We're bidding for a framework tender from the regional hospital laboratory service. They're automating their sample benches and need a belt driven linear slide to carry a gripper along each one, level, about 1,000 a year. Their own technicians do the repairs, so the tender asks for wear parts in common catalogue sizes. One person swaps the unit, so keep it under 5.5 kg with the motor on.

Gripper and rack weigh 5 kg, with the centre of mass up to 50 mm above the carriage. Stroke is 275 mm between the end stops, top speed 2 m/s. A full move should take 0.3 s at most, and there's one every 1.5 s. It must return to within 0.1 mm. The stop button should halt it from full speed within 120 mm. Rooms are clean and dry.

Now what it has to fit. The bench seat is a strip 80 mm wide, with M5 screws either from above on 300 x 50 mm, or from below on four pairs, 100 apart along and 68 across. Without its leads the whole unit may be 680 long, 145 wide and 85 high. The gripper plate takes six M5 screws, 47 apart along and 80 across. The servo and its drive are theirs: 100 W, 3,000 rpm, 0.32 N m rated and 0.95 peak, 78 mm long, 40 mm square, 30 mm pilot, four M4 screws on a 46 mm circle, keyed 8 mm shaft. The shaft takes 88 N sideways, and the load may have 30 times the rotor's inertia of 0.1 kg cm². They add a flat top cover, 60 wide and 3 thick, held at each end by two countersunk M3 screws 27 apart. They also add two slotted optical switches (four M3 holes, 8 x 7 mm), which they want to shift along the stroke.

---

**1. What the move demands**

The driven stroke is 269 mm, because the drive's limits lie 3 mm inside each stop. At 15 m/s² a ramp to 2 m/s takes 133 mm, so two ramps just fit and the move lasts 0.27 s. Payload, carriage, belt and turning parts act like about 6.3 kg. That needs 6.3 x 15 = 95 N, plus an allowance of 15 N for friction: 110 N.

Short of hitting the bumpers, the hardest case for the guide is the emergency stop at peak thrust, about 22.5 m/s².

**2. Halve the motor's speed**

With a 16-tooth pulley of 5 mm pitch, one turn moves the carriage 80 mm. Driven directly, the motor's peak would give 2π x 0.95 x 0.95 / 0.080 = 71 N (efficiency 0.95). Even a 0.3 s move needs 12 m/s², or about 86 N, so direct drive loses. Its load inertia would also be about 95 times the rotor's, where 30 is allowed.

A 28 to 56 tooth belt stage gives 40 mm a motor turn:
- speed: 40 x 3,000 / 60 = 2,000 mm/s
- thrust: 48 N rated, 142 N peak
- load inertia: about 24 times the rotor's

Over a 1.5 s cycle the mean effective thrust is about 96 x √(0.27/1.5) = 41 N, inside the rated 48 N.

**3. Fold the motor back beside the drive housing**

Standing outward from the belt guard, a 78 mm motor would make the unit about 204 wide. With its flange on the outside of the case plate, it lies back across the end of the module. The whole is then 128 wide over brackets and guard screws.

The motor slides 3 mm inward to fit the reduction belt and 2 mm outward to tension it. A draw screw pulls a nut plate that lies in the case plate, in front of the motor's flange. At 40 N a run the motor's shaft carries 78 N. Peak pull is 950 / 13.4 = 71 N, so the slack run keeps 40 - 35.5 = 4.5 N. That margin is thin, and the tension must be kept between 36 and 44 N a run, the upper limit for the shaft's 88 N.

**4. One rail in a channel**

The base is a channel 457 x 80 x 43, with 58 mm between its lower ledges. Two guide blocks of 34 mm would need 68, so there is one size 15 rail on the centreline. It is 360 long; the block needs 275 + 56.8 = 332.

In an emergency stop the payload pushes with 5 x 22.5 = 113 N, 121 mm above the underside. The belt pulls at 57 mm. The couple is 113 x 64 mm = 7.2 N m. Taken on an arm of only 20 mm, that is 360 N, against the guide's rating of 7.8 kN.

The length follows from the stroke: 275, plus 108 of carriage, two bumpers of 8, the idler block's 48.5 and the cover seat's 9.5.

**5. An open belt, tensioned at the carriage**

An endless main belt could not be changed without drawing the shafts, as each pulley sits between two bearings. An open one threads through with both shafts in place. Tensioning by a sliding idler would also shift the end stop and the cover's seat, since both are on the idler block. So the idler stands fast, and each belt end is drawn toward a centre block on the carriage.

- Each end lies with six full teeth in a grooved plate under a clamp.
- An M3 screw draws the clamp in; four M3 screws in slots lock it.
- Each clamp can move 3 mm outward to slacken, and has 2.2 mm of take-up left.
- At 150 N a run, a pull of 142 N leaves 19 N in the slack run at worst, with the carriage at the drive end.

The lower run passes through a tunnel in the carriage, 1.1 mm above the guide block.

**6. Shafts that don't lose position**

Each main pulley sits between two 6201 bearings, so the pull of both runs, 300 N at rest, is not overhung. The pulleys are keyed, and two M3 set screws in each take out the key's play when the axis reverses. Peak torque is 142 N x 12.7 mm = 1.8 N m. The shafts are C45, 12 mm at the journals. A single bore from the near side holds both bearings of a shaft in line.

**7. Heights that let cover and tool pass**

The load face is at 71 mm. Cover seats are at 65, clamps and centre block end at 64, so a 3 mm cover runs between the carriage's wings with 1 mm below it and 3 mm above. Drive plate and housing end at 70, under a passing gripper plate. The reduction case reaches 75.5 and does not clear it.

**8. Processes for 1,000 a year**

- **Base and carriage:** 6063-T6 extrusions, since each keeps one section over its length. Only the rail seat, the guide block's seat, the load face, the ends and the holes are machined. A steel base would weigh about 3.7 kg instead of 1.3 and break the mass limit.
- **Blocks and thick plates:** 6061-T6, milled from bar and anodised. Bores and threads are kept to few directions.
- **Idler plate and nut plate:** 6061-T6, laser cut; then the first is drilled and reamed, the second tapped.
- **Shafts:** turned, keyways milled, journals ground, blackened.
- **Flag and switch brackets:** 304 sheet, laser cut and bent. The belt guard is painted DC01.
- **Bought:** rail and block, four 6201 bearings, both belts, pulleys, keys, circlips, bumpers, grease fittings, screws and dowels.

**9. Leads and grease**

The motor's two leads run under the reduction case to M12 plugs. Nothing electrical travels with the carriage except the buyer's gripper lead. A nipple on the carriage's far wing feeds the guide block through two drillings and a nylon tube.

**Order of assembly**

1. Screw the rail into the base; press in the dowels; slide in the bracket nuts.
2. Build the carriage with guide block, grease tube, bumpers and flag. Slide it on and add the centre block.
3. Build the idler shaft into its block, add its plate, and screw it to the base.
4. Screw housing and cover seat to the drive plate, and that to the base. Insert the drive shaft; fit circlip and side plate.
5. Lay in the toothed plates, thread the belt, fit the clamps, tension and lock.
6. Fit the reduction case, large pulley, nut plate and motor. Slide on the small pulley with its belt, tension it, close the guard.
7. Screw on the switch brackets.

**Service**

- The main belt changes with the gripper plate and cover off and both ends in place.
- For the reduction belt, the guard comes off, the motor is slackened inward, and the small pulley is drawn off together with the belt.

**Check against the brief**

- Mass under 5.5 kg: met, as the pieces add up to about 4.8 kg with motor; to be weighed.
- 5 kg, 50 mm high: met for moves and emergency stops, by the guide load above; an overrun into the bumpers is open (see below) and to be tested.
- 275 mm between stops: met; 269 mm is driven.
- 2 m/s: met at the motor's rated speed.
- Full move in 0.3 s: to be tested. The ramps take 0.27 s, which leaves 30 ms to settle.
- One move every 1.5 s: met, 41 N of 48 N.
- Return within 0.1 mm: to be tested.
- Stop within 120 mm: to be tested. Braking takes 2² / (2 x 22.5) = 89 mm, which leaves relay and drive 15 ms to react.
- 680 x 145 x 85: met, 607 x 128 x 75.5.
- Seat strip, bench screws and gripper screws: met. The base is 80 wide, with M5 on 300 x 50 from above, four pairs at 100 x 68 from below, and 47 x 80 for the gripper.
- Buyer's motor: met, at most 87 N of 88 N on its shaft at peak pull, with the tension kept as above, and 24 of 30 times its inertia. The buyer must confirm an M3 thread in the shaft's end for the small pulley.
- Cover and movable switches: met, with cover screws 27 apart and switch holes 8 x 7. The brackets slide in a slot along the base; as drawn, both must be shifted inward to meet the flag.
- Clean, dry rooms: met with wipers and shielded bearings only.
- Wear parts in common sizes: met for bearings, belts and guide; the pulleys' bores and threads must still be checked against catalogues.

**Trade-offs and open points**

- The bumpers take about 2 J, an overrun at 0.8 m/s. They then push with 1.7 kN, which brakes 6.3 kg at 270 m/s², and a payload 50 mm high tips the guide with 5 x 270 x 0.074 = 100 N m. The guide must be checked after such a hit, and before release its static moment rating must be set against this load; if that's too low, longer, softer bumpers are needed. A crash at full speed carries 12.6 J and would do damage; the buyer must say if it calls for shock absorbers.
- The reduction case stands 4.5 mm above the load face. At the drive end, a gripper plate hits it if it reaches more than 30 mm past the carriage's end and more than 21 mm from the middle on the case's side. Its outline must be asked of the buyer; a plate that reaches there must be notched.
- The main belt is exposed until the cover is on, and from the sides even then. Through one tall window it could draw a finger into the idler block. So it runs in through two slots 9 mm high, like the cover seat's, with 3.1 mm free over its back and at most 4.2 mm on its toothed side. That makes the belt slower to thread. The open sides and the carriage's crushing points at the stops still need guarding on the bench, to be settled with the buyer.

design.py (build123d, millimetres) builds the pieces and their assembly, and ends with product, the parts list, where each made piece names the folder of its shop programs. Its other words: bodies: what moves as one, the first standing still; joins: how the copies of a body hold; joints: a tree, each at 0 in the pose drawn; stops: copies that meet at the end of a range; couples: gears, screws, belts and cables; cables: drawn only; order: each copy with the way it comes from, and how far; show: about six seconds of the product at work; in_place: wound, tied or threaded where it sits; carries: the load of its use; yearly: how many are made in a year; spec: the ratings, loads, sizes and flows of such a product; drives: what moves each axis; tools: tool points with their payload. Part 1 of 2:

FILE: design.py
"""Semi-enclosed timing belt module, 80 wide, 275 mm stroke, with its top cover off."""

import math

from build123d import *


# ---------------------------------------------------------------- threads and holes
PITCH = {3: 0.5, 4: 0.7, 5: 0.8, 6: 1}  # metric coarse
CLEAR = {3: 3.4, 4: 4.5, 5: 5.5}  # clearance holes
SINK = {3: 6, 4: 8, 5: 9.5}  # counterbores
RUN_OUT = 3  # pitches of drilled hole under a blind thread
POINT = 0.3  # a drill's point, in diameters
DOWEL_D, DOWEL_L = 3, 10  # ISO 2338
DOWEL_TIGHT, DOWEL_FREE = DOWEL_D - 0.03, DOWEL_D + 0.03  # reamed: pressed into one piece, sliding in the other
DOWEL_SLOT = DOWEL_FREE + 0.6  # for the second dowel of a jig-drilled pair
DOWEL_IN = DOWEL_L / 2
EDGE = 0.4  # broken edges
LEAD_IN = 0.5

# ---------------------------------------------------------------- base
BASE_L, BASE_W, BASE_H = 457, 80, 43
FLOOR = 6.5
FLUTE_IN, FLUTE_OUT, FLUTE_DEEP, FLUTE_SLOPE = 8.5, 20.5, 2.5, 1  # in the underside, which stands on three pads
WALL_OUT, WALL_IN, WALL_EDGE = 39, 32.5, 0.8  # upper wall, from the middle
STEP_Z = 23.5  # where the outside steps in
LEDGE_Y, LEDGE_Z = 29, 22
SLOT_Z, SLOT_MOUTH, SLOT_LIP = 19, 3.5, 1.5
SLOT_H, SLOT_DEEP = 6, 5.2  # room for DIN 562 M3 square nuts
NUT_W, NUT_T = 5.5, 1.8
RAIL_Z, RAIL_PLAY = 5.5, 0.1  # milled rail seat
FOOT_XS, FOOT_Y, FOOT_SINK = (112.5, 412.5), 25, 10  # M5 mounting screws from above
UNDER_PITCH, UNDER_COUNT, UNDER_Y, UNDER_DEEP = 100, 4, 34, 9  # M5 mounting threads from below
END_UPPER, END_LOWER, END_DOWEL = (35.75, 37.5), (34, 6.5), (32.5, 13)  # y and z in the base's ends
END_DEEP = 11

# ---------------------------------------------------------------- rail and guide block, low series 15
RAIL_L, RAIL_W, RAIL_H, RAIL_WAIST = 360, 15, 12.5, 11
RAIL_X, RAIL_FIRST, RAIL_PITCH, RAIL_SCREWS = 73.5, 44, 60, 6
RAIL_SINK_D, RAIL_SINK = 7.5, 5.3
GUIDE_L, GUIDE_STEEL, GUIDE_W, GUIDE_H, GUIDE_GAP = 56.8, 39.8, 34, 24, 4.5
GUIDE_HOLES, GUIDE_DEEP = 26, 6
GUIDE_PORT, GUIDE_PORT_DEEP = 18.5, 5.5  # M4 for grease in an end cap, above the rail's underside
GUIDE_TOP = RAIL_Z + GUIDE_H

# ---------------------------------------------------------------- belts and pulleys
SHAFT_Z = 44.5
HTD_5M = dict(pitch=5, width=15, back=1.17, land=0.57, tooth=[(0.58, 1.94), (1.07, 1.61), (1.44, 0.97), (1.8, 0)], groove=(3.25, 3.05, 2.16, 1.48))
HTD_3M = dict(pitch=3, width=9, back=0.8, land=0.38, tooth=[(0.35, 1.15), (0.65, 0.94), (0.88, 0.55), (1.1, 0)], groove=(2, 1.84, 1.28, 0.88))
MAIN_TEETH, MAIN_FACE, MAIN_FLANGE_D, MAIN_FLANGE = 16, 17, 28, 1.5
LARGE_TEETH, LARGE_FACE, LARGE_HUB, LARGE_BORE = 56, 11, 28, 10  # without flanges, so that the belt slides on from the side
SMALL_TEETH, SMALL_FACE, SMALL_FLANGE_D, SMALL_FLANGE, SMALL_HUB = 28, 10.3, 31, 1.2, 18
STAGE_HUB_L = 7.5  # both reduction pulleys
STAGE_TEETH, STAGE_SPAN = 85, 63.08  # the 255-3M belt and its centre distance
SMALL_HALF = SMALL_FACE / 2 + SMALL_FLANGE
LARGE_SCREW_Z = (LARGE_FACE + STAGE_HUB_L) / 2
MAIN_R = MAIN_TEETH * HTD_5M["pitch"] / (2 * math.pi)
MAIN_ROOT = MAIN_R - HTD_5M["land"] - HTD_5M["groove"][2]  # the bottom of its grooves
MAIN_SCREW, MAIN_SCREW_L = 3, 3  # two set screws lock each main pulley; they lie in its grooves, below the belt's teeth
BELT_BACK = SHAFT_Z + MAIN_R + HTD_5M["back"]  # of the upper run
BELT_LAND = SHAFT_Z + MAIN_R - HTD_5M["land"]
BELT_TEETH, BELT_STRETCH = 205, 1  # its teeth as cut, and its stretch at the working tension; its spare ends lie under the centre block
WINDOW_W, WINDOW_H, WINDOW_R, WINDOW_SHORT = 19, 33, 4.5, 3  # the belt's way into the housing's bore; it ends short of the axis, as do the idler block's two slots

# ---------------------------------------------------------------- shafts and bearings
BEARING_BORE, BEARING_D, BEARING_W, BEARING_RING = 12, 32, 10, 18.4  # 6201-ZZ, radial clearance C3
SHIM_D, SHIM_T = 18, 0.5  # DIN 988, a spacer between the pulley and the near bearing
COLLAR_D, COLLAR_L = 15, 2  # between the pulley and the far bearing, so that each bearing goes on from its own end
COLLAR_FROM = MAIN_FACE / 2 + MAIN_FLANGE
NEAR_IN, FAR_IN = COLLAR_FROM + SHIM_T, COLLAR_FROM + COLLAR_L  # the bearings' faces, from the belt's middle
NEAR_OUT, FAR_OUT = NEAR_IN + BEARING_W, FAR_IN + BEARING_W
SHOULDER_D = 27
BORE_GROOVE_D, BORE_GROOVE_W, BORE_CLIP_T = 33.7, 1.3, 1.2  # DIN 472 32; the groove leaves the shaft 0.1 of end play
SHAFT_GROOVE_D, SHAFT_GROOVE_W, SHAFT_CLIP_T = 11.5, 1.1, 1  # DIN 471 12
JOURNAL_D, RING_BORE = BEARING_BORE + 0.006, BEARING_BORE - 0.004  # k5, 12.001 to 12.009, in a bearing's bore of 11.992 to 12
MAIN_BORE = BEARING_BORE + 0.025  # F7: the pulley slides over journal and key
RELIEF_D, RELIEF_W = 11.4, 1.1
CENTRE_D = 3
KEY_L = 16
MAIN_KEY, STAGE_KEY = (4, 2.5, 1.8), (3, 1.8, 1.4)  # DIN 6885 A: width, depth in the shaft, depth in the hub
KEY_BACK = KEY_L / 2 + 1.5  # middle of a reduction pulley's key, from its shaft's end
NECK_D, STUB_D = 11.6, LARGE_BORE - 0.02  # the far bearing passes over both
DRIVE_SHAFT_END = NEAR_OUT + 2.5

# ---------------------------------------------------------------- idler end
IDLER_X = 24
IDLER_L, IDLER_W, COVER_Z = 48.5, 48, 65
IDLER_SCREWS = [(y, z) for y in (-19, 19) for z in (14, 58)]
IDLER_DOWELS = [(y, 16) for y in (-11, 11)]
IDLER_DEEP = 8.5
BLOCK_Z = FLOOR + 0.5  # idler block and cover seat stand clear of the extruded floor
COVER_HOLE_IN, COVER_HOLE_Y, COVER_DEEP = 4.75, 13.5, 7  # M3 for the top cover
PLATE_T, PLATE_H, PLATE_HEAD_W, PLATE_CORNER = 5, 67, 69, 3
PLATE_SHOULDER, PLATE_ROUND = 45.5, 2
NOTCH_H, NOTCH_DEEP = 8, 6.5  # lets the slot nuts in

# ---------------------------------------------------------------- drive end
SEAT_T, SEAT_W, SEAT_CORNER = 9.5, 46, 1
SEAT_SLOT_H, SEAT_SLOT_Z, SEAT_SLOT_R = 9, 12.5, 3.5
SEAT_SCREWS, SEAT_SINK_D, SEAT_SINK = [(y, 45) for y in (-13.5, 13.5)], 7.5, 4.1  # the heads lie level with the face that the bumpers meet
DRIVE_T, DRIVE_H, DRIVE_CORNER = 12, 70, 3
DRIVE_WINDOW = (28, 66)  # its foot and top
DRIVE_SINK, DRIVE_NOTCH_W = 5, 7.6
HOUSING_BACK, HOUSING_FRONT, HOUSING_H, HOUSING_R = 32.5, 31.5, 51, 5  # from the drive shaft
HOUSING_NEAR, HOUSING_FAR = -IDLER_W / 2, 21
HOUSING_SCREWS = [(y, z) for y in (-15.5, 15.5) for z in (-11, 11)]  # about the shaft
HOUSING_DOWELS = [(y, -22) for y in (-8, 8)]
HOUSING_SINK, HOUSING_DEEP = 5.5, 11
SPIGOT_D, SPIGOT_L, SPIGOT_PLAY = 38, 3, 0.06
SQUARE, SQUARE_DEEP = 40, 9.5  # M4 holes in both sides of the housing
SIDE_W, SIDE_T, SIDE_R, SIDE_SINK_D = 51, 4, 5.5, 9
DRIVE_X = BASE_L + DRIVE_T + HOUSING_BACK
BELT_PATH = 2 * (DRIVE_X - IDLER_X) + MAIN_TEETH * HTD_5M["pitch"]
BELT_L = BELT_TEETH * HTD_5M["pitch"]
BELT_PITCH = (BELT_L + BELT_STRETCH) / BELT_TEETH
BELT_GAP = BELT_PATH - BELT_L - BELT_STRETCH  # between its cut ends, which stay apart at the end of the take-up

# ---------------------------------------------------------------- reduction case, from the drive shaft
CASE_FROM, CASE_TO, CASE_H, CASE_T, CASE_R, CASE_SINK = -32, 95, 62, 12, 1.5, 5
CASE_IN = HOUSING_FAR + CASE_T
CASE_WALL_T, CASE_WALL_W, CASE_WALL_H, CASE_WALL_CORNER = 8, 34, 59, 1
CASE_SCREW_Z, CASE_SCREW_SINK, CASE_WALL_DEEP = 26, 3.5, 8.5
CASE_WALL_XS = (CASE_FROM + CASE_WALL_T / 2, CASE_TO - CASE_WALL_T / 2)
CASE_WALL_WEB, CASE_WALL_GAP = 2.5, 36  # hollowed inside, where the belt passes round the large pulley
GUARD_T, GUARD_BEND = 1, 1
GUARD_LEG = CASE_WALL_W + GUARD_T - 0.5
GUARD_SCREW_Z = 23.5
# The motor lies beside the housing and slides on the case plate, guided by its pilot in a slot.
# Its screws pass through slots into a nut plate, which a draw screw pulls outward to tension the belt.
MOTOR_SLACK, MOTOR_SPARE, PILOT_PLAY = 3, 2, 0.05  # travel inward to fit the belt and outward to take it up; play in the slot
MOTOR_WEB = 5  # of the case plate, between the motor and the nut plate
NUT_PLATE_W, NUT_PLATE_T, NUT_PLATE_R, NUT_PLATE_HOLE = 42, 6, 6, 21
NUT_POCKET_W, NUT_POCKET_R = NUT_PLATE_W + 0.4, 5.5
MOTOR_TRAVEL = MOTOR_SLACK + MOTOR_SPARE
TRAVEL_X = STAGE_SPAN + (MOTOR_SPARE - MOTOR_SLACK) / 2  # middle of the slots and of the pocket
NUT_PLATE_Y = HOUSING_FAR + MOTOR_WEB
DRAW_Y = NUT_PLATE_Y + NUT_PLATE_T / 2
MOTOR_W, MOTOR_L, MOTOR_FLANGE, MOTOR_CAP = 40, 78, 5, 20  # 100 W servo, 40 frame
MOTOR_PILOT, MOTOR_PILOT_L, MOTOR_PCD = 30, 2.5, 46
MOTOR_SHAFT, MOTOR_SHAFT_L, MOTOR_TAP = 8, 25, 8  # keyed, with an M3 thread in its end
MOTOR_COLLAR_D, MOTOR_COLLAR = 10, 5  # the shaft's shoulder, from the flange
MOTOR_BOXES, MOTOR_BOX = [(-6, 48), (6, 68)], (10, 8, 16)  # lead outlets underneath: across and behind the flange; their size
WASHER_D, WASHER_HOLE, WASHER_T = 11, 3.7, 0.8  # ISO 7093; it presses the small pulley against the shaft's shoulder
MOTOR_X = DRIVE_X + STAGE_SPAN
STAGE_Y = HOUSING_FAR + MOTOR_COLLAR + STAGE_HUB_L + SMALL_HALF  # the reduction belt's plane
STUB_FROM = STAGE_Y - LARGE_FACE / 2
STUB_TO = STAGE_Y + LARGE_FACE / 2 + STAGE_HUB_L
LEAD_D, LEAD_Z = 5, 8  # the leads pass under the case
PLUG_D, PLUG_L = 20, 55
PLUG_XS, PLUG_Y = (MOTOR_X - 12, MOTOR_X + 12), 85

# ---------------------------------------------------------------- carriage, from its middle
CARRIAGE_X = 154
CARRIAGE_L, CARRIAGE_TOP, CARRIAGE_EDGE = 108, 71, 0.8  # a tool plate passes over drive plate and housing, but not over the case
WING_IN, WING_OUT, WING_UNDER, WING_BLEND, DECK_Z = 35.5, 45, 46.5, 3, 54
BODY_Y, BODY_Z, BODY_FILLET = 25, 27, 2
TUNNEL_W, TUNNEL_Z = 19, 37  # for the lower run
GUIDE_PLAY = 0.2
TRACK_Y, TRACK_Z = 15.2, 51  # the groove in which the clamps slide
RIB_Y, RIB_FOOT, RIB_Z = 18, 20.5, 58.5
LOAD_PITCH, LOAD_Y, LOAD_DEEP = 47, 40, 12  # M5
GUIDE_HEAD_Z = GUIDE_TOP + 15
TRACK_DEEP = 8
CENTRE_L, CENTRE_TOP, CENTRE_EDGE = 30, 64, 2
CENTRE_SCREWS = [(x, y) for x in (-7, 7) for y in (-10.5, 10.5)]
CENTRE_SINK, POCKET_L, POCKET_W, POCKET_DEEP, POCKET_R = 3.3, 15, 13, 4.5, 2.5
SPARE_Z = BELT_BACK + 0.3  # roof of the way for the belt's spare ends
CLAMP_FROM, CLAMP_TO, CLAMP_W, CLAMP_CORNER = 18, 52, 29.6, 3
CLAMP_Z, CLAMP_FLANGE, CLAMP_TOP = 58.2, 2, 64  # its underside squeezes the belt by 0.2
CROWN_Y, CROWN_EDGE = 8.5, 2.5
CLAMP_Y, CLAMP_SCREW_X, LOCK_XS = 11.7, 36.5, (28.5, 46)
LOCK_SLOT_W, LOCK_SPARE = 3.3, 2.2  # each clamp's take-up that is left when the belt is tensioned
LOCK_SLACK, TOOTHED_SLACK = 4.2, 3  # the slots on the slack side, in the clamp and in the toothed plate, which ends the travel
TENSION_Z, TENSION_HEAD_X, TENSION_NOTCH, TENSION_NOTCH_R, TENSION_HOLE = 61.25, 47.5, 9, 1.5, 3.2
CHANNEL_W, TOOTH_W, TOOTH_DEEP = 15.6, 3.4, 2.2  # toothed plate, for HTD 5M
TOOTHED_TO = CARRIAGE_L / 2 - TOOTHED_SLACK  # slackened, it stays clear of the bumpers
TOOTH_XS = [BELT_GAP / 2 + (k + 0.5) * HTD_5M["pitch"] for k in range(2, 10)]
BUMPER_Y, BUMPER_Z, BUMPER_DEEP = 17, 47, 9.5
BUMPER_D, BUMPER_TIP, BUMPER_L = 15, 12.5, 8
BUMPER_STUD, BUMPER_PLATE_D, BUMPER_PLATE = 8, 13, 1.5  # M4, bonded into the solid polyurethane
REACH = CARRIAGE_L / 2 + BUMPER_L
TRAVEL = (IDLER_L + REACH - CARRIAGE_X, BASE_L - SEAT_T - REACH - CARRIAGE_X)

# ---------------------------------------------------------------- grease way: a nipple in the far wing, two drillings, and a tube to the guide block
GREASE_X, GREASE_Y, GREASE_Z, GREASE_WAY = -40, 21.5, 51, 3  # the carriage's elbow lies beyond the guide block, where a spanner reaches its nut
NIPPLE_L, NIPPLE_AF, NIPPLE_HEX, NIPPLE_HEAD, NIPPLE_DEEP = 5.5, 7, 3, 6.5, 7  # DIN 71412 A M6, and its thread in the wing
NIPPLE_DRILLED, OUTLET_DRILLED = NIPPLE_DEEP + 1.5 * PITCH[6], GREASE_Z + LEAD_IN - BODY_Z
ELBOW_W, ELBOW_H, ELBOW_OUTLET, ELBOW_STUD = 8, 9, 5, 4  # M4 compression elbow
ELBOW_NUT, ELBOW_SEAT, ELBOW_REACH = 7, 6, 11  # its nut across flats; the tube's seat and the nut's end, from the thread's axis
TUBE_D, TUBE_BORE, TUBE_BEND, TUBE_OUT, TUBE_L = 4, 2, 13, 25, 80  # it bows out between the guide block and the base's wall
TUBE_DROP = RAIL_Z + GUIDE_PORT - (BODY_Z - ELBOW_OUTLET)
TUBE_ACROSS, TUBE_ALONG = math.hypot(GREASE_Y, TUBE_DROP), GUIDE_L / 2 + ELBOW_OUTLET - GREASE_X

# ---------------------------------------------------------------- flag and switch brackets
FLAG_T, FLAG_BEND, FLAG_W, FLAG_TOP, FLAG_FOOT, FLAG_R = 1, 1, 24, 63.5, 46, 2
FLAG_SCREW_X, FLAG_SCREW_Z = 7.5, 56.5
BLADE_W, BLADE_STEP_Z, BLADE_FOOT, BLADE_RELIEF = 8, 47.5, 35.5, 1.2
BLADE_Y = 52.5
BLADE_ROOT = BLADE_STEP_Z + FLAG_BEND  # where its first bend starts
RELIEF_TOP = BLADE_ROOT + FLAG_T
BRACKET_XS, BRACKET_L, BRACKET_T, BRACKET_BEND = (55, 403.5), 52, 1.5, 1.5
BRACKET_TOP, BRACKET_FOOT, BRACKET_OUT, BRACKET_R, BRACKET_FOOT_R = 25, 9, 18, 5, 3
BRACKET_SCREW_X = 15
SWITCH_Y, SWITCH_PITCH = 51.5, (8, 7)  # M3 for a slotted optical switch; the blade runs through its gap

# ---------------------------------------------------------------- hole patterns
X, Y, Z = Vector(1, 0, 0), Vector(0, 1, 0), Vector(0, 0, 1)
SIDES = (-1, 1)
RISING = (Align.CENTER, Align.CENTER, Align.MIN)
RAIL_HOLES = [RAIL_X + RAIL_FIRST + k * RAIL_PITCH for k in range(RAIL_SCREWS)]
FOOT_HOLES = [(x, s * FOOT_Y) for x in FOOT_XS for s in SIDES]
UNDER_HOLES = [(BASE_L / 2 + (k - (UNDER_COUNT - 1) / 2) * UNDER_PITCH, s * UNDER_Y) for k in range(UNDER_COUNT) for s in SIDES]
END_UPPERS, END_LOWERS, END_DOWELS = [[(s * y, z) for s in SIDES] for y, z in (END_UPPER, END_LOWER, END_DOWEL)]
END_SCREWS = END_UPPERS + END_LOWERS
COVER_HOLES = [(COVER_HOLE_IN, s * COVER_HOLE_Y) for s in SIDES]
SEAT_HOLES = [(-SEAT_T / 2, s * COVER_HOLE_Y) for s in SIDES]
DRIVE_SCREWS, DRIVE_DOWELS = [[(y, SHAFT_Z + z) for y, z in row] for row in (HOUSING_SCREWS, HOUSING_DOWELS)]
SQUARE_HOLES = [(a * SQUARE / 2, b * SQUARE / 2) for a in SIDES for b in SIDES]
CASE_WALL_HOLES = [(0, s * CASE_SCREW_Z) for s in SIDES]
CASE_SCREWS = [(x, z) for x in CASE_WALL_XS for _, z in CASE_WALL_HOLES]
GUARD_WALL_HOLES = [(0, s * GUARD_SCREW_Z) for s in SIDES]
GUARD_SCREWS = [(x, z) for x in CASE_WALL_XS for _, z in GUARD_WALL_HOLES]
MOTOR_HOLES = [(a * MOTOR_PCD / 8**0.5, b * MOTOR_PCD / 8**0.5) for a in SIDES for b in SIDES]
MOTOR_SLOTS = [(TRAVEL_X + x, z) for x, z in MOTOR_HOLES]
MAIN_SCREW_WAYS = (Y, -X)  # a quarter and a half turn from the keyway
GUIDE_SCREWS = [(a * GUIDE_HOLES / 2, b * GUIDE_HOLES / 2) for a in SIDES for b in SIDES]
LOAD_HOLES = [(k * LOAD_PITCH, s * LOAD_Y) for k in (-1, 0, 1) for s in SIDES]
LOCK_SCREWS = [(a * x, b * CLAMP_Y) for a in SIDES for x in LOCK_XS for b in SIDES]
CLAMP_SCREWS = [(CLAMP_SCREW_X, s * CLAMP_Y) for s in SIDES]
BUMPER_HOLES = [(s * BUMPER_Y, BUMPER_Z) for s in SIDES]
GREASE_INLET, GREASE_OUTLET = (GREASE_X, WING_OUT, GREASE_Z), (GREASE_X, GREASE_Y, BODY_Z)
FLAG_HOLES = [(s * FLAG_SCREW_X, FLAG_SCREW_Z) for s in SIDES]
BRACKET_HOLES = [(s * BRACKET_SCREW_X, SLOT_Z) for s in SIDES]
SWITCH_HOLES = [(a * SWITCH_PITCH[0] / 2, BASE_W / 2 - SWITCH_Y + b * SWITCH_PITCH[1] / 2) for a in SIDES for b in SIDES]


def at_x(x, pattern):
    return [(x, y, z) for y, z in pattern]


def at_y(y, pattern):
    return [(x, y, z) for x, z in pattern]


def at_z(z, pattern):
    return [(x, y, z) for x, y in pattern]


def facing(points, way):
    return [Plane(point, z_dir=way).location for point in points]


def drill(points, way, d, depth):
    with Locations(*facing(points, way)):
        Cylinder(d / 2, depth, align=RISING, mode=Mode.SUBTRACT)


def tap(points, way, m, depth):
    """A blind thread, with the drilled hole under it."""
    drill(points, way, m, depth)
    drill(points, way, m - PITCH[m], depth + RUN_OUT * PITCH[m])


def drill_pointed(point, way, d, depth):
    drill([point], way, d, depth)
    with Locations(*facing([Vector(point) + way * depth], way)):
        Cone(d / 2, 0, POINT * d, align=RISING, mode=Mode.SUBTRACT)


def lead_in(points, way, d):
    with Locations(*facing(points, way)):
        Cone(d / 2 + LEAD_IN, d / 2, LEAD_IN, align=RISING, mode=Mode.SUBTRACT)


def both_sides(half):
    """An outline that is symmetric about its upright axis, from its right half, foot first."""
    return half + [(-p[0], *p[1:]) for p in reversed(half)]


def outline(corners):
    """A face in a sketch of its own from corners (u, v) or (u, v, radius)."""
    with BuildSketch() as shape:
        Polygon(*[c[:2] for c in corners], align=None)
        for u, v, r in [c for c in corners if len(c) > 2]:
            fillet(shape.vertices().sort_by_distance((u, v, 0))[0], r)
    return shape.sketch


def break_edges(part, axis):
    ends = part.faces().filter_by(axis).sort_by(axis)
    chamfer(ends[0].outer_wire().edges() + ends[-1].outer_wire().edges(), EDGE)


def across(y):
    """The plane of x and z at y; it extrudes toward -y."""
    return Plane.XZ.offset(-y)


# ---------------------------------------------------------------- outlines
def base_section():
    y, lip, back, e = BASE_W / 2, BASE_W / 2 - SLOT_LIP, BASE_W / 2 - SLOT_DEEP, WALL_EDGE
    slot = [(y, -SLOT_MOUTH / 2), (lip, -SLOT_MOUTH / 2), (lip, -SLOT_H / 2), (back, -SLOT_H / 2)]
    slot = [(u, SLOT_Z + v) for u, v in slot] + [(u, SLOT_Z - v) for u, v in reversed(slot)]
    return both_sides([
        (FLUTE_IN, 0), (FLUTE_IN + FLUTE_SLOPE, FLUTE_DEEP), (FLUTE_OUT - FLUTE_SLOPE, FLUTE_DEEP), (FLUTE_OUT, 0),
        (y - EDGE, 0), (y, EDGE), *slot, (y, STEP_Z), (WALL_OUT, STEP_Z + y - WALL_OUT),
        (WALL_OUT, BASE_H - e), (WALL_OUT - e, BASE_H), (WALL_IN + e, BASE_H), (WALL_IN, BASE_H - e),
        (WALL_IN, LEDGE_Z + WALL_IN - LEDGE_Y), (LEDGE_Y, LEDGE_Z), (LEDGE_Y, FLOOR + e), (LEDGE_Y - e, FLOOR),
    ])


def carriage_section(stock=0):
    """Stock is what the extrusion leaves on the guide block's seat and on the load face."""
    e, seat, top, pocket = CARRIAGE_EDGE, GUIDE_TOP - stock, CARRIAGE_TOP + stock, (GUIDE_W + GUIDE_PLAY) / 2 - stock
    return both_sides([
        (TUNNEL_W / 2 - e, TUNNEL_Z), (TUNNEL_W / 2, TUNNEL_Z - e), (TUNNEL_W / 2, seat), (pocket, seat), (pocket, BODY_Z),
        (BODY_Y - e, BODY_Z), (BODY_Y, BODY_Z + e), (BODY_Y, WING_UNDER - BODY_FILLET), (BODY_Y + BODY_FILLET, WING_UNDER),
        (WING_OUT - EDGE, WING_UNDER), (WING_OUT, WING_UNDER + EDGE), (WING_OUT, CARRIAGE_TOP - e), (WING_OUT - e - stock, top),
        (WING_IN + e + stock, top), (WING_IN, CARRIAGE_TOP - e), (WING_IN, DECK_Z, WING_BLEND),
        (RIB_FOOT, DECK_Z), (RIB_Y, RIB_Z), (TRACK_Y + LEAD_IN, RIB_Z), (TRACK_Y, RIB_Z - LEAD_IN), (TRACK_Y, TRACK_Z),
    ])


def idler_plate_outline():
    y, head, r, c = BASE_W / 2, PLATE_HEAD_W / 2, PLATE_ROUND, PLATE_CORNER
    low, high = SLOT_Z - NOTCH_H / 2, SLOT_Z + NOTCH_H / 2
    return both_sides([
        (y, 0, r / 2), (y, low), (y - NOTCH_DEEP, low, r), (y - NOTCH_DEEP, high, r), (WALL_OUT, high),
        (WALL_OUT, PLATE_SHOULDER, r), (head, PLATE_SHOULDER, r), (head, PLATE_H - c), (head - c, PLATE_H),
    ])


def chamfered_outline(width, foot, top, corner):
    return both_sides([(width / 2, foot), (width / 2, top - corner), (width / 2 - corner, top)])


def housing_outline():
    h = HOUSING_H / 2
    return [(-HOUSING_BACK, -h), (HOUSING_FRONT, -h, HOUSING_R), (HOUSING_FRONT, h, HOUSING_R), (-HOUSING_BACK, h)]


def case_outline():
    h = CASE_H / 2
    return [(x, z, CASE_R) for x, z in ((CASE_FROM, -h), (CASE_TO, -h), (CASE_TO, h), (CASE_FROM, h))]


def case_wall_outline():
    h, c = CASE_WALL_H / 2, CASE_WALL_CORNER
    return [(0, -h), (CASE_WALL_W - c, -h), (CASE_WALL_W, c - h), (CASE_WALL_W, h - c), (CASE_WALL_W - c, h), (0, h)]


def flag_outline(tab_end):
    """The flag's plate, with its tab running down to tab_end between two reliefs."""
    x, relief, r = BLADE_W / 2, BLADE_W / 2 + BLADE_RELIEF, BLADE_RELIEF / 3
    return both_sides([(x, tab_end), (x, RELIEF_TOP, r), (relief, RELIEF_TOP, r), (relief, FLAG_FOOT), (FLAG_W / 2, FLAG_FOOT, FLAG_R / 2), (FLAG_W / 2, FLAG_TOP, FLAG_R)])


def clamp_outline(end):
    y, c = CLAMP_W / 2, CLAMP_CORNER
    return [(CLAMP_FROM, c - y), (CLAMP_FROM + c, -y), (end, -y), (end, y), (CLAMP_FROM + c, y), (CLAMP_FROM, y - c)]


def lock_slots(slack):
    """Their middles and their length."""
    return [(x + (LOCK_SPARE - slack) / 2, s * CLAMP_Y) for x in LOCK_XS for s in SIDES], slack + LOCK_SPARE + LOCK_SLOT_W


# ---------------------------------------------------------------- made pieces: base and ends
def make_base():
    with BuildPart() as base:
        with BuildSketch(Plane.YZ):
            add(outline(base_section()))
        extrude(amount=BASE_L)
        with Locations((BASE_L / 2, 0, RAIL_Z)):
            Box(BASE_L, RAIL_W + RAIL_PLAY, FLOOR, align=RISING, mode=Mode.SUBTRACT)
        drill([(x, 0, 0) for x in RAIL_HOLES], Z, 4, FLOOR)
        drill(at_z(0, FOOT_HOLES), Z, CLEAR[5], FLOOR)
        drill(at_z(RAIL_Z, FOOT_HOLES), Z, FOOT_SINK, BASE_H)
        tap(at_z(0, UNDER_HOLES), Z, 5, UNDER_DEEP)
        for x, way in ((0, X), (BASE_L, -X)):
            tap(at_x(x, END_SCREWS), way, 4, END_DEEP)
            drill(at_x(x, END_DOWELS), way, DOWEL_TIGHT, DOWEL_IN + 1)
    return base.part


def dowel_slot(centre):
    with BuildSketch(Plane.YZ) as slot:
        with Locations(centre):
            SlotOverall(DOWEL_SLOT, DOWEL_FREE)
    return slot.sketch


def make_idler_plate():
    with BuildPart() as plate:
        with BuildSketch(Plane.YZ):
            add(outline(idler_plate_outline()))
        extrude(amount=-PLATE_T)
        break_edges(plate, Axis.X)
        drill(at_x(0, END_SCREWS + IDLER_SCREWS), -X, CLEAR[4], PLATE_T)
        for first, second in (END_DOWELS, IDLER_DOWELS):
            drill(at_x(0, [first]), -X, DOWEL_FREE, PLATE_T)
            extrude(dowel_slot(second), amount=-PLATE_T, mode=Mode.SUBTRACT)
    return plate.part


def bearing_bore(x, z):
    """Seats for two 6201 bearings: they go in from the near side up to a shoulder, and a DIN 472 ring closes the bore."""
    mouth = [(x, HOUSING_NEAR, z)]
    drill(mouth, Y, SHOULDER_D, IDLER_W)
    drill(mouth, Y, BEARING_D, FAR_OUT - HOUSING_NEAR)
    drill([(x, -NEAR_OUT, z)], -Y, BORE_GROOVE_D, BORE_GROOVE_W)
    lead_in(mouth, Y, BEARING_D)


def make_idler_block():
    with BuildPart() as block:
        with Locations((IDLER_L / 2, 0, BLOCK_Z)):
            Box(IDLER_L, IDLER_W, COVER_Z - BLOCK_Z, align=RISING)
        bearing_bore(IDLER_X, SHAFT_Z)
        with BuildSketch(Plane.YZ.offset(IDLER_X + WINDOW_SHORT)):
            with Locations(*[(0, SHAFT_Z + s * SEAT_SLOT_Z) for s in SIDES]):  # one slot for each run keeps fingers out
                RectangleRounded(WINDOW_W, SEAT_SLOT_H, SEAT_SLOT_R)
        extrude(amount=IDLER_L, mode=Mode.SUBTRACT)
        tap(at_x(0, IDLER_SCREWS), X, 4, IDLER_DEEP)
        drill(at_x(0, IDLER_DOWELS), X, DOWEL_TIGHT, DOWEL_IN + 1)
        tap(at_z(COVER_Z, COVER_HOLES), -Z, 3, COVER_DEEP)
        lead_in(at_z(COVER_Z, COVER_HOLES), -Z, 3)
    return block.part


def make_cover_seat():
    with BuildPart() as seat:
        with BuildSketch(Plane.YZ):
            add(outline(chamfered_outline(SEAT_W, BLOCK_Z, COVER_Z, SEAT_CORNER)))
            with Locations(*[(0, SHAFT_Z + s * SEAT_SLOT_Z) for s in SIDES]):
                RectangleRounded(WINDOW_W, SEAT_SLOT_H, SEAT_SLOT_R, mode=Mode.SUBTRACT)
        extrude(amount=-SEAT_T)
        break_edges(seat, Axis.X)
        drill(at_x(-SEAT_T, SEAT_SCREWS), X, CLEAR[4], SEAT_T)
        drill(at_x(-SEAT_T, SEAT_SCREWS), X, SEAT_SINK_D, SEAT_SINK)
        tap(at_z(COVER_Z, SEAT_HOLES), -Z, 3, COVER_DEEP)
        lead_in(at_z(COVER_Z, SEAT_HOLES), -Z, 3)
    return seat.part


def make_drive_plate():
    foot, top = DRIVE_WINDOW
    with BuildPart() as plate:
        with BuildSketch(Plane.YZ):
            add(outline(chamfered_outline(BASE_W, 0, DRIVE_H, DRIVE_CORNER)))
            with Locations((0, (foot + top) / 2)):
                RectangleRounded(WINDOW_W, top - foot, SEAT_SLOT_R, mode=Mode.SUBTRACT)
        extrude(amount=DRIVE_T)
        break_edges(plate, Axis.X)
        drill(at_x(0, END_SCREWS), X, CLEAR[4], DRIVE_T)
        drill(at_x(DRIVE_T, END_LOWERS), -X, SINK[4], DRIVE_SINK)
        with BuildSketch(Plane.YZ.offset(DRIVE_T)):  # the upper screw heads lie in notches, open to the side
            for y, z in END_UPPERS:
                SlotCenterPoint((math.copysign(BASE_W / 2, y), z), (y, z), DRIVE_NOTCH_W)
        extrude(amount=-DRIVE_SINK, mode=Mode.SUBTRACT)
        drill(at_x(0, DRIVE_SCREWS), X, CLEAR[5], DRIVE_T)
        drill(at_x(0, DRIVE_SCREWS), X, SINK[5], HOUSING_SINK)
        drill(at_x(0, SEAT_SCREWS), X, 4, DRIVE_T)
        drill(at_x(0, DRIVE_DOWELS), X, DOWEL_FREE, DRIVE_T)
        drill(at_x(0, END_DOWELS[:1]), X, DOWEL_FREE, DRIVE_T)
        extrude(dowel_slot(END_DOWELS[1]), amount=DOWEL_IN + 1, mode=Mode.SUBTRACT)
    return plate.part


def make_drive_housing():
    with BuildPart() as housing:
        with BuildSketch(across(HOUSING_FAR)):
            add(outline(housing_outline()))
        extrude(amount=HOUSING_FAR - HOUSING_NEAR)
        break_edges(housing, Axis.Y)
        with BuildSketch(across(HOUSING_FAR)):
            Circle((SPIGOT_D - SPIGOT_PLAY) / 2)
        extrude(amount=-SPIGOT_L)
        chamfer(housing.faces().sort_by(Axis.Y)[-1].edges(), EDGE)
        bearing_bore(0, 0)
        with BuildSketch(Plane.YZ.offset(-WINDOW_SHORT)):
            RectangleRounded(WINDOW_W, WINDOW_H, WINDOW_R)
        extrude(amount=-HOUSING_BACK, mode=Mode.SUBTRACT)
        tap(at_x(-HOUSING_BACK, HOUSING_SCREWS), X, 5, HOUSING_DEEP)
        drill(at_x(-HOUSING_BACK, HOUSING_DOWELS), X, DOWEL_TIGHT, DOWEL_IN + 1)
        tap(at_y(HOUSING_NEAR, SQUARE_HOLES), Y, 4, SQUARE_DEEP)
        tap(at_y(HOUSING_FAR, SQUARE_HOLES), -Y, 4, SQUARE_DEEP + 1)
    return housing.part


def make_side_plate():
    with BuildPart() as plate:
        with BuildSketch():
            RectangleRounded(SIDE_W, SIDE_W, SIDE_R)
        extrude(amount=SIDE_T)
        break_edges(plate, Axis.Z)
        with Locations(*at_z(SIDE_T, SQUARE_HOLES)):
            CounterSinkHole(CLEAR[4] / 2, SIDE_SINK_D / 2, counter_sink_angle=90)
    return plate.part


# ---------------------------------------------------------------- made pieces: reduction case
def make_case_plate():
    pilot = MOTOR_PILOT + PILOT_PLAY
    with BuildPart() as plate:
        with BuildSketch(across(CASE_IN)):
            add(outline(case_outline()))
        extrude(amount=CASE_T)
        break_edges(plate, Axis.Y)
        with BuildSketch(across(CASE_IN)):
            with Locations((TRAVEL_X, 0)):
                SlotCenterToCenter(MOTOR_TRAVEL, pilot)
        extrude(amount=CASE_T, mode=Mode.SUBTRACT)
        chamfer(plate.faces().sort_by(Axis.Y)[0].inner_wires()[0].edges(), LEAD_IN)
        with BuildSketch(across(CASE_IN)):
            with Locations((TRAVEL_X, 0)):
                RectangleRounded(NUT_POCKET_W + MOTOR_TRAVEL, NUT_POCKET_W, NUT_POCKET_R)
        extrude(amount=CASE_T - MOTOR_WEB, mode=Mode.SUBTRACT)
        with BuildSketch(across(NUT_PLATE_Y)):
            with Locations(*MOTOR_SLOTS):
                SlotCenterToCenter(MOTOR_TRAVEL, CLEAR[4])
        extrude(amount=MOTOR_WEB, mode=Mode.SUBTRACT)
        drill([(CASE_TO, DRAW_Y, 0)], -X, CLEAR[3], CASE_TO - TRAVEL_X)
        drill([(0, HOUSING_FAR, 0)], Y, SPIGOT_D, CASE_T)
        lead_in([(0, HOUSING_FAR, 0)], Y, SPIGOT_D)
        drill(at_y(CASE_IN, SQUARE_HOLES), -Y, CLEAR[4], CASE_T)
        drill(at_y(CASE_IN, SQUARE_HOLES), -Y, SINK[4], CASE_SINK)
        drill(at_y(HOUSING_FAR, CASE_SCREWS), Y, CLEAR[3], CASE_T)
        drill(at_y(HOUSING_FAR, CASE_SCREWS), Y, SINK[3], CASE_SCREW_SINK)
    return plate.part


def make_case_wall():
    """Its hollow side faces +x."""
    with BuildPart() as wall:
        with BuildSketch(Plane.YZ):
            add(outline(case_wall_outline()))
        extrude(amount=CASE_WALL_T / 2, both=True)
        with Locations((CASE_WALL_WEB, CASE_WALL_W / 2, 0)):
            Box(CASE_WALL_T, CASE_WALL_W, CASE_WALL_GAP, mode=Mode.SUBTRACT)
        tap(at_y(0, CASE_WALL_HOLES), Y, 3, CASE_WALL_DEEP)
        tap(at_y(CASE_WALL_W, GUARD_WALL_HOLES), -Y, 3, CASE_WALL_DEEP)
    return wall.part


def make_belt_guard():
    """Its back lies on y = 0, inside; its legs point to -y."""
    h, tip = CASE_H / 2 - GUARD_T / 2, GUARD_T - GUARD_LEG
    with BuildPart() as guard:
        with BuildSketch(Plane.YZ.offset(CASE_FROM)):
            add(strip([(tip, -h), (GUARD_T / 2, -h), (GUARD_T / 2, h), (tip, h)], GUARD_T, GUARD_BEND))
        extrude(amount=CASE_TO - CASE_FROM)
        with BuildSketch(across(GUARD_T)):
            with Locations(*GUARD_SCREWS):
                Circle(CLEAR[3] / 2)
        extrude(amount=GUARD_T, mode=Mode.SUBTRACT)
    return guard.part


def make_nut_plate():
    with BuildPart() as plate:
        with BuildSketch():
            RectangleRounded(NUT_PLATE_W, NUT_PLATE_W, NUT_PLATE_R)
            Circle(NUT_PLATE_HOLE / 2, mode=Mode.SUBTRACT)
        extrude(amount=NUT_PLATE_T)
        drill(at_z(0, MOTOR_HOLES), Z, 4, NUT_PLATE_T)
        drill([(0, 0, NUT_PLATE_T / 2)], X, 3, NUT_PLATE_W / 2)
    return plate.part


# ---------------------------------------------------------------- made pieces: shafts, with z = 0 in the main belt's middle
def journals(near):
    """Radius and z from the near end, over the collar with a relief on each side, to the far journal's lead-in."""
    r, relief, collar = JOURNAL_D / 2, RELIEF_D / 2, COLLAR_D / 2
    return [(r - LEAD_IN, near), (r, near + LEAD_IN), (r, COLLAR_FROM - RELIEF_W), (relief, COLLAR_FROM - RELIEF_W), (relief, COLLAR_FROM), (collar, COLLAR_FROM),
            (collar, FAR_IN), (relief, FAR_IN), (relief, FAR_IN + RELIEF_W), (r, FAR_IN + RELIEF_W), (r, FAR_OUT - LEAD_IN)]


def shaft_keyway(key, shaft_d, z):
    """On the +x side of a shaft along z."""
    width, depth, _ = key
    with BuildSketch(Plane.YZ.offset(shaft_d / 2 - depth)) as slot:
        with Locations((0, z)):
            SlotOverall(KEY_L, width, rotation=90)
    extrude(slot.sketch, amount=width, mode=Mode.SUBTRACT)


def turned_shaft(near, far_part):
    """It has a centre hole in each end."""
    far, centre = far_part[-1][1], CENTRE_D / 2
    with BuildPart() as shaft:
        with BuildSketch(Plane.XZ):
            Polygon((0, near + centre), (centre, near), *journals(near), *far_part, (centre, far), (0, far - centre), align=None)
        revolve(axis=Axis.Z)
        shaft_keyway(MAIN_KEY, BEARING_BORE, 0)
    return shaft.part


def make_idler_shaft():
    return turned_shaft(-NEAR_OUT, [(JOURNAL_D / 2 - LEAD_IN, FAR_OUT)])


def make_drive_shaft():
    neck, r = NECK_D / 2, STUB_D / 2
    blank = turned_shaft(-DRIVE_SHAFT_END, [(neck, FAR_OUT), (neck, STUB_FROM), (r, STUB_FROM), (r, STUB_TO - LEAD_IN), (r - LEAD_IN, STUB_TO)])
    with BuildPart() as shaft:
        add(blank)
        with BuildSketch(Plane.XY.offset(-NEAR_OUT)):
            Circle(COLLAR_D / 2)
            Circle(SHAFT_GROOVE_D / 2, mode=Mode.SUBTRACT)
        extrude(amount=-SHAFT_GROOVE_W, mode=Mode.SUBTRACT)
        shaft_keyway(STAGE_KEY, LARGE_BORE, STUB_TO - KEY_BACK)
    return shaft.part


# ---------------------------------------------------------------- made pieces: carriage
def make_carriage():
    with BuildPart() as carriage:
        with BuildSketch(Plane.YZ):
            add(outline(carriage_section()))
        extrude(amount=CARRIAGE_L / 2, both=True)
        tap(at_z(CARRIAGE_TOP, LOAD_HOLES), -Z, 5, LOAD_DEEP)
        lead_in(at_z(CARRIAGE_TOP, LOAD_HOLES), -Z, 5)
        drill(at_z(GUIDE_TOP, GUIDE_SCREWS), Z, CLEAR[4], GUIDE_HEAD_Z - GUIDE_TOP)
        drill(at_z(GUIDE_HEAD_Z, GUIDE_SCREWS), Z, SINK[4], RIB_Z - GUIDE_HEAD_Z)
        tap(at_z(TRACK_Z, CENTRE_SCREWS + LOCK_SCREWS), -Z, 3, TRACK_DEEP)
        for s in SIDES:
            tap(at_x(s * CARRIAGE_L / 2, BUMPER_HOLES), -s * X, 4, BUMPER_DEEP)
        drill(at_y(-WING_OUT, FLAG_HOLES), Y, 3, WING_OUT - WING_IN)
        drill([GREASE_INLET], -Y, 6, NIPPLE_DEEP)
        drill_pointed(GREASE_INLET, -Y, 6 - PITCH[6], NIPPLE_DRILLED)
        drill_pointed(GREASE_INLET, -Y, GREASE_WAY, WING_OUT - GREASE_Y)
        drill([GREASE_OUTLET], Z, 4, GUIDE_PORT_DEEP)
        drill_pointed(GREASE_OUTLET, Z, 4 - PITCH[4], OUTLET_DRILLED)
    return carriage.part


def make_centre_block():
    with BuildPart() as block:
        with BuildSketch(Plane.YZ):
            add(outline(chamfered_outline(CLAMP_W, TRACK_Z, CENTRE_TOP, CENTRE_EDGE)))
        extrude(amount=CENTRE_L / 2, both=True)
        with BuildSketch(Plane.XY.offset(CENTRE_TOP)):
            RectangleRounded(POCKET_L, POCKET_W, POCKET_R)
        extrude(amount=-POCKET_DEEP, mode=Mode.SUBTRACT)
        drill(at_z(CENTRE_TOP, CENTRE_SCREWS), -Z, CLEAR[3], CENTRE_TOP - TRACK_Z)
        drill(at_z(CENTRE_TOP, CENTRE_SCREWS), -Z, SINK[3], CENTRE_SINK)
        with Locations((0, 0, TRACK_Z)):
            Box(CENTRE_L, CHANNEL_W, SPARE_Z - TRACK_Z, align=RISING, mode=Mode.SUBTRACT)
        drill([(-CENTRE_L / 2, 0, TENSION_Z)], X, 3, CENTRE_L)
    return block.part


def lock_slot_faces(z, slack):
    middles, length = lock_slots(slack)
    with BuildSketch(Plane.XY.offset(z)) as slots:
        with Locations(*middles):
            SlotOverall(length, LOCK_SLOT_W)
    return slots.sketch


def make_belt_clamp():
    with BuildPart() as clamp:
        with BuildSketch(Plane.XY.offset(CLAMP_Z)):
            add(outline(clamp_outline(CLAMP_TO)))
        extrude(amount=CLAMP_FLANGE)
        with BuildSketch(Plane.YZ.offset(CLAMP_FROM)):
            add(outline(chamfered_outline(2 * CROWN_Y, CLAMP_Z, CLAMP_TOP, CROWN_EDGE)))
        extrude(amount=CLAMP_TO - CLAMP_FROM)
        with BuildSketch(Plane.XY.offset(CLAMP_Z)):
            with Locations((CLAMP_TO, 0)):
                RectangleRounded(2 * (CLAMP_TO - TENSION_HEAD_X), TENSION_NOTCH, TENSION_NOTCH_R)
        extrude(amount=CLAMP_TOP - CLAMP_Z, mode=Mode.SUBTRACT)
        extrude(lock_slot_faces(CLAMP_Z, LOCK_SLACK), amount=CLAMP_FLANGE, mode=Mode.SUBTRACT)
        drill(at_z(CLAMP_Z, CLAMP_SCREWS), Z, LOCK_SLOT_W, CLAMP_FLANGE)
        drill([(CLAMP_FROM, 0, TENSION_Z)], X, TENSION_HOLE, CLAMP_TO - CLAMP_FROM)
    return clamp.part


def make_toothed_plate():
    with BuildPart() as plate:
        with BuildSketch(Plane.XY.offset(TRACK_Z)):
            add(outline(clamp_outline(TOOTHED_TO)))
        extrude(amount=CLAMP_Z - TRACK_Z)
        with Locations(((CLAMP_FROM + CLAMP_TO) / 2, 0, BELT_LAND)):
            Box(CLAMP_TO - CLAMP_FROM, CHANNEL_W, CLAMP_Z - BELT_LAND, align=RISING, mode=Mode.SUBTRACT)
        with BuildSketch(Plane.XY.offset(BELT_LAND - TOOTH_DEEP)):
            with Locations(*[(x, 0) for x in TOOTH_XS]):
                SlotCenterToCenter(HTD_5M["width"], TOOTH_W, rotation=90)
        extrude(amount=CLAMP_Z - TRACK_Z, mode=Mode.SUBTRACT)
        extrude(lock_slot_faces(TRACK_Z, TOOTHED_SLACK), amount=CLAMP_Z - TRACK_Z, mode=Mode.SUBTRACT)
        drill(at_z(TRACK_Z, CLAMP_SCREWS), Z, 3, CLAMP_Z - TRACK_Z)
    return plate.part


# ---------------------------------------------------------------- made pieces: sheet
def strip(middle, thickness, bend):
    """The section of a bent sheet, from the corners of its middle line; all bends are square."""
    points = [Vector(p) for p in middle]
    normals = [Z.cross((b - a).normalized()) for a, b in zip(points, points[1:])]
    edges = []
    for s in SIDES:
        row = [points[0] + normals[0] * s * thickness / 2]
        row += [p + (m + n) * s * thickness / 2 for p, m, n in zip(points[1:], normals, normals[1:])]
        row += [points[-1] + normals[-1] * s * thickness / 2]
        radii = [(), *[(bend if m.cross(n).Z * s > 0 else bend + thickness,) for m, n in zip(normals, normals[1:])], ()]
        edges.append([(p.X, p.Y, *r) for p, r in zip(row, radii)])
    return outline(edges[0] + edges[1][::-1])


def make_flag():
    """Its plate lies against y = 0."""
    plate, blade, step = -FLAG_T / 2, WING_OUT - BLADE_Y, BLADE_STEP_Z - FLAG_T / 2
    with BuildPart() as flag:
        with BuildSketch(across(0)):
            add(outline(flag_outline(BLADE_ROOT)))
            with Locations(*FLAG_HOLES):
                Circle(CLEAR[3] / 2, mode=Mode.SUBTRACT)
        extrude(amount=FLAG_T)
        with BuildSketch(Plane.YZ):
            add(strip([(plate, RELIEF_TOP), (plate, step), (blade, step), (blade, BLADE_FOOT)], FLAG_T, FLAG_BEND))
        extrude(amount=BLADE_W / 2, both=True)
    return flag.part


def make_switch_bracket():
    """Its leg lies against y = 0."""
    leg, shelf = -BRACKET_T / 2, BRACKET_TOP - BRACKET_T / 2
    with BuildPart() as bracket:
        with BuildSketch(Plane.YZ):
            add(strip([(leg, BRACKET_FOOT), (leg, shelf), (-BRACKET_OUT, shelf)], BRACKET_T, BRACKET_BEND))
        extrude(amount=BRACKET_L / 2, both=True)
        fillet(bracket.edges().filter_by(Axis.Z).group_by(Axis.Y)[0], BRACKET_R)
        fillet(bracket.edges().filter_by(Axis.Y).group_by(Axis.Z)[0], BRACKET_FOOT_R)
        drill(at_y(0, BRACKET_HOLES), -Y, CLEAR[3], BRACKET_T)
        drill(at_z(BRACKET_TOP, SWITCH_HOLES), -Z, 3, BRACKET_T)
    return bracket.part


# ---------------------------------------------------------------- bought: guide
def rail_section(play):
    w, n, h = RAIL_W / 2 + play, RAIL_WAIST / 2 + play, RAIL_H
    return outline(both_sides([(w, -play), (w, h * 0.4), (n, h * 0.55), (n, h * 0.66), (w, h * 0.8), (w, h - 0.8 + play), (w - 0.8, h + play)]))

def make_rail():
    with BuildPart() as rail:
        with BuildSketch(Plane.YZ):
            add(rail_section(0))
        extrude(amount=RAIL_L)
        with Locations(*[(x - RAIL_X, 0, RAIL_H) for x in RAIL_HOLES]):
            CounterBoreHole(CLEAR[4] / 2, RAIL_SINK_D / 2, RAIL_SINK)
    return rail.part


def make_guide_block():
    with BuildPart() as block:
        with Locations((0, 0, GUIDE_GAP)):
            Box(GUIDE_STEEL, GUIDE_W, GUIDE_H - GUIDE_GAP, align=RISING)
            chamfer(block.edges().filter_by(Axis.X).group_by(Axis.Z)[-1], LEAD_IN)
            Box(GUIDE_L, GUIDE_W - 1, GUIDE_H - GUIDE_GAP - 1, align=RISING)  # end caps with their wipers
        drill([(GUIDE_L / 2, 0, GUIDE_PORT)], -X, 4, GUIDE_PORT_DEEP)
        with BuildSketch(Plane.YZ):
            add(rail_section(0.05))
        extrude(amount=GUIDE_L / 2, both=True, mode=Mode.SUBTRACT)
        drill(at_z(GUIDE_H, GUIDE_SCREWS), -Z, 4, GUIDE_DEEP + 0.5)
    return block.part


# ---------------------------------------------------------------- bought: grease fittings
def make_grease_nipple():
    """Its hexagon stands on z = 0, and its thread points to -z."""
    bead = NIPPLE_HEAD / 2
    head = [(0, 0), (3, 0), (2.45, 1.4), (2.45, 2.8), (bead, 3.8), (bead, 4.9), (1.6, 7.5), (1, 7.5), (1, 6.5), (0, 7)]
    with BuildPart() as nipple:
        with Locations((0, 0, -NIPPLE_L)):
            Cylinder(6 / 2, NIPPLE_L, align=RISING)
        chamfer(nipple.edges().group_by(Axis.Z)[0], 0.6)
        with BuildSketch():
            RegularPolygon(NIPPLE_AF / 2, 6, major_radius=False, rotation=30)
        extrude(amount=NIPPLE_HEX)
        with BuildSketch(Plane.XZ):
            Polygon(*[(r, NIPPLE_HEX + z) for r, z in head], align=None)
        revolve(axis=Axis.Z)
        drill([(0, 0, -NIPPLE_L)], Z, 2.5, NIPPLE_L + NIPPLE_HEX)
    return nipple.part


def make_grease_elbow():
    """Its body stands on z = 0; its thread points to -z, and its outlet to +x."""
    with BuildPart() as elbow:
        with Locations((0, 0, -ELBOW_STUD)):
            Cylinder(4 / 2, ELBOW_STUD, align=RISING)
        chamfer(elbow.edges().group_by(Axis.Z)[0], EDGE)
        Box(ELBOW_W, ELBOW_W, ELBOW_H, align=RISING)
        with Locations(*facing([(0, 0, ELBOW_OUTLET)], X)):
            Cylinder(6 / 2, ELBOW_SEAT, align=RISING)
        with BuildSketch(Plane.YZ.offset(ELBOW_W / 2 + 1)):
            with Locations((0, ELBOW_OUTLET)):
                RegularPolygon(ELBOW_NUT / 2, 6, major_radius=False, rotation=30)
        extrude(amount=ELBOW_REACH - ELBOW_W / 2 - 1)
        drill([(0, 0, -ELBOW_STUD)], Z, TUBE_BORE + 0.2, ELBOW_STUD + ELBOW_OUTLET + TUBE_BORE)
        drill([(0, 0, ELBOW_OUTLET)], X, TUBE_BORE, ELBOW_REACH)
        drill([(ELBOW_SEAT, 0, ELBOW_OUTLET)], X, TUBE_D, ELBOW_REACH)
    return elbow.part


def make_grease_tube():
    """It leaves the guide block's elbow along y, turns to -x, and runs back in to the carriage's elbow."""
    with BuildPart() as tube:
        with BuildLine():
            FilletPolyline((0, ELBOW_SEAT), (0, TUBE_OUT), (2 * ELBOW_REACH - TUBE_ALONG, TUBE_ACROSS), (ELBOW_SEAT - TUBE_ALONG, TUBE_ACROSS), radius=TUBE_BEND)
        with BuildSketch(across(ELBOW_SEAT)):
            Circle(TUBE_D / 2)
            Circle(TUBE_BORE / 2, mode=Mode.SUBTRACT)
        sweep()
    return tube.part


# ---------------------------------------------------------------- bought: belts and pulleys
def pitch_radius(form, teeth):
    return teeth * form["pitch"] / (2 * math.pi)


def belt(form, teeth_1, teeth_2, span, middles):
    """A belt round pulleys at x = 0 and x = span. Its teeth's middles are counted along the pitch line, clockwise from the first pulley's far side."""
    r1, r2 = pitch_radius(form, teeth_1), pitch_radius(form, teeth_2)
    a = math.asin((r1 - r2) / span)
    run, wrap_1, wrap_2 = span * math.cos(a), r1 * (math.pi + 2 * a), r2 * (math.pi - 2 * a)
    path = 2 * run + wrap_1 + wrap_2

    def point(s, h):  # s along the pitch line from where the upper run starts; h outside it
        if s < run:
            return (r1 + h) * math.sin(a) + s * math.cos(a), (r1 + h) * math.cos(a) - s * math.sin(a)
        if s < run + wrap_2:
            t = math.pi / 2 - a - (s - run) / r2
            return span + (r2 + h) * math.cos(t), (r2 + h) * math.sin(t)
        if s < 2 * run + wrap_2:
            s -= run + wrap_2
            return span + (r2 + h) * math.sin(a) - s * math.cos(a), -(r2 + h) * math.cos(a) - s * math.sin(a)
        t = a - math.pi / 2 - (s - 2 * run - wrap_2) / r1
        return (r1 + h) * math.cos(t), (r1 + h) * math.sin(t)

    tooth = [(-u, depth) for u, depth in reversed(form["tooth"])] + form["tooth"]
    inside = [point((s + u - wrap_1 / 2) % path, -form["land"] - depth) for s in middles for u, depth in tooth]
    b1, b2 = r1 + form["back"], r2 + form["back"]
    top_1, top_2 = point(0, form["back"]), point(run, form["back"])
    low_1, low_2 = (top_1[0], -top_1[1]), (top_2[0], -top_2[1])
    with BuildPart() as loop:
        with BuildLine() as back:
            Line(top_1, top_2)
            ThreePointArc(top_2, (span + b2, 0), low_2)
            Line(low_2, low_1)
            ThreePointArc(low_1, (-b1, 0), top_1)
        face = Face(back.wire(), [Wire.make_polygon(inside)]).moved(Location((0, 0, -form["width"] / 2)))
        extrude(face, amount=form["width"], dir=Z)
    return loop.part


BELT_FIRST = MAIN_R * math.pi / 2 + CARRIAGE_X - IDLER_X + (BELT_GAP + BELT_PITCH) / 2


def main_turn(s):
    """How far a main pulley whose far side lies at s along the belt is turned, so that its grooves take the teeth."""
    return math.degrees(math.remainder(BELT_FIRST - s, BELT_PITCH) / MAIN_R)


IDLER_TURN, DRIVE_TURN = main_turn(BELT_PATH), main_turn(BELT_PATH / 2)
MOTOR_TURN = (DRIVE_TURN * LARGE_TEETH + 180 * (STAGE_TEETH % 2)) / SMALL_TEETH


def make_main_belt():
    loop = belt(HTD_5M, MAIN_TEETH, MAIN_TEETH, DRIVE_X - IDLER_X, [BELT_FIRST + k * BELT_PITCH for k in range(BELT_TEETH)])
    with BuildPart() as opened:
        add(loop)
        with Locations((CARRIAGE_X - IDLER_X, MAIN_R, 0)):
            Box(BELT_GAP, MAIN_R, 2 * HTD_5M["width"], mode=Mode.SUBTRACT)
    return opened.part


def make_reduction_belt():
    first = math.radians(DRIVE_TURN) * pitch_radius(HTD_3M, LARGE_TEETH)
    return belt(HTD_3M, LARGE_TEETH, SMALL_TEETH, STAGE_SPAN, [first + k * HTD_3M["pitch"] for k in range(STAGE_TEETH)])


def pulley_teeth(form, teeth):
    """The section through a pulley's teeth; a groove points along x."""
    mouth, bottom, depth, radius = form["groove"]
    tip = pitch_radius(form, teeth) - form["land"]
    groove = outline([(-depth, -bottom / 2, radius), (0.3, -mouth / 2), (0.3, mouth / 2), (-depth, bottom / 2, radius)])
    with BuildSketch() as section:
        Circle(tip)
        with PolarLocations(tip, teeth):
            add(groove, mode=Mode.SUBTRACT)
    return section.sketch


def flanges(face, d, thickness):
    with Locations(*[(0, 0, s * (face + thickness) / 2) for s in SIDES]):
        Cylinder(d / 2, thickness)


def keyed_bore(bore, key):
    width, _, depth = key
    with BuildSketch() as section:
        Circle(bore / 2)
        Rectangle(bore / 2 + depth, width, align=(Align.MIN, Align.CENTER))
    extrude(section.sketch, amount=MAIN_FACE, both=True, mode=Mode.SUBTRACT)


def make_main_pulley():
    """In each pulley z = 0 is the middle of the teeth."""
    with BuildPart() as wheel:
        extrude(pulley_teeth(HTD_5M, MAIN_TEETH), amount=MAIN_FACE / 2, both=True)
        flanges(MAIN_FACE, MAIN_FLANGE_D, MAIN_FLANGE)
        keyed_bore(MAIN_BORE, MAIN_KEY)
        for way in MAIN_SCREW_WAYS:
            drill([(0, 0, 0)], way, MAIN_SCREW, MAIN_R)
    return wheel.part


def make_large_pulley():
    with BuildPart() as wheel:
        extrude(pulley_teeth(HTD_3M, LARGE_TEETH), amount=LARGE_FACE / 2, both=True)
        with Locations((0, 0, LARGE_FACE / 2)):
            Cylinder(LARGE_HUB / 2, STAGE_HUB_L, align=RISING)
        keyed_bore(LARGE_BORE, STAGE_KEY)
        for way in (X, Y):
            drill([(0, 0, LARGE_SCREW_Z)], way, 5, LARGE_HUB)
    return wheel.part
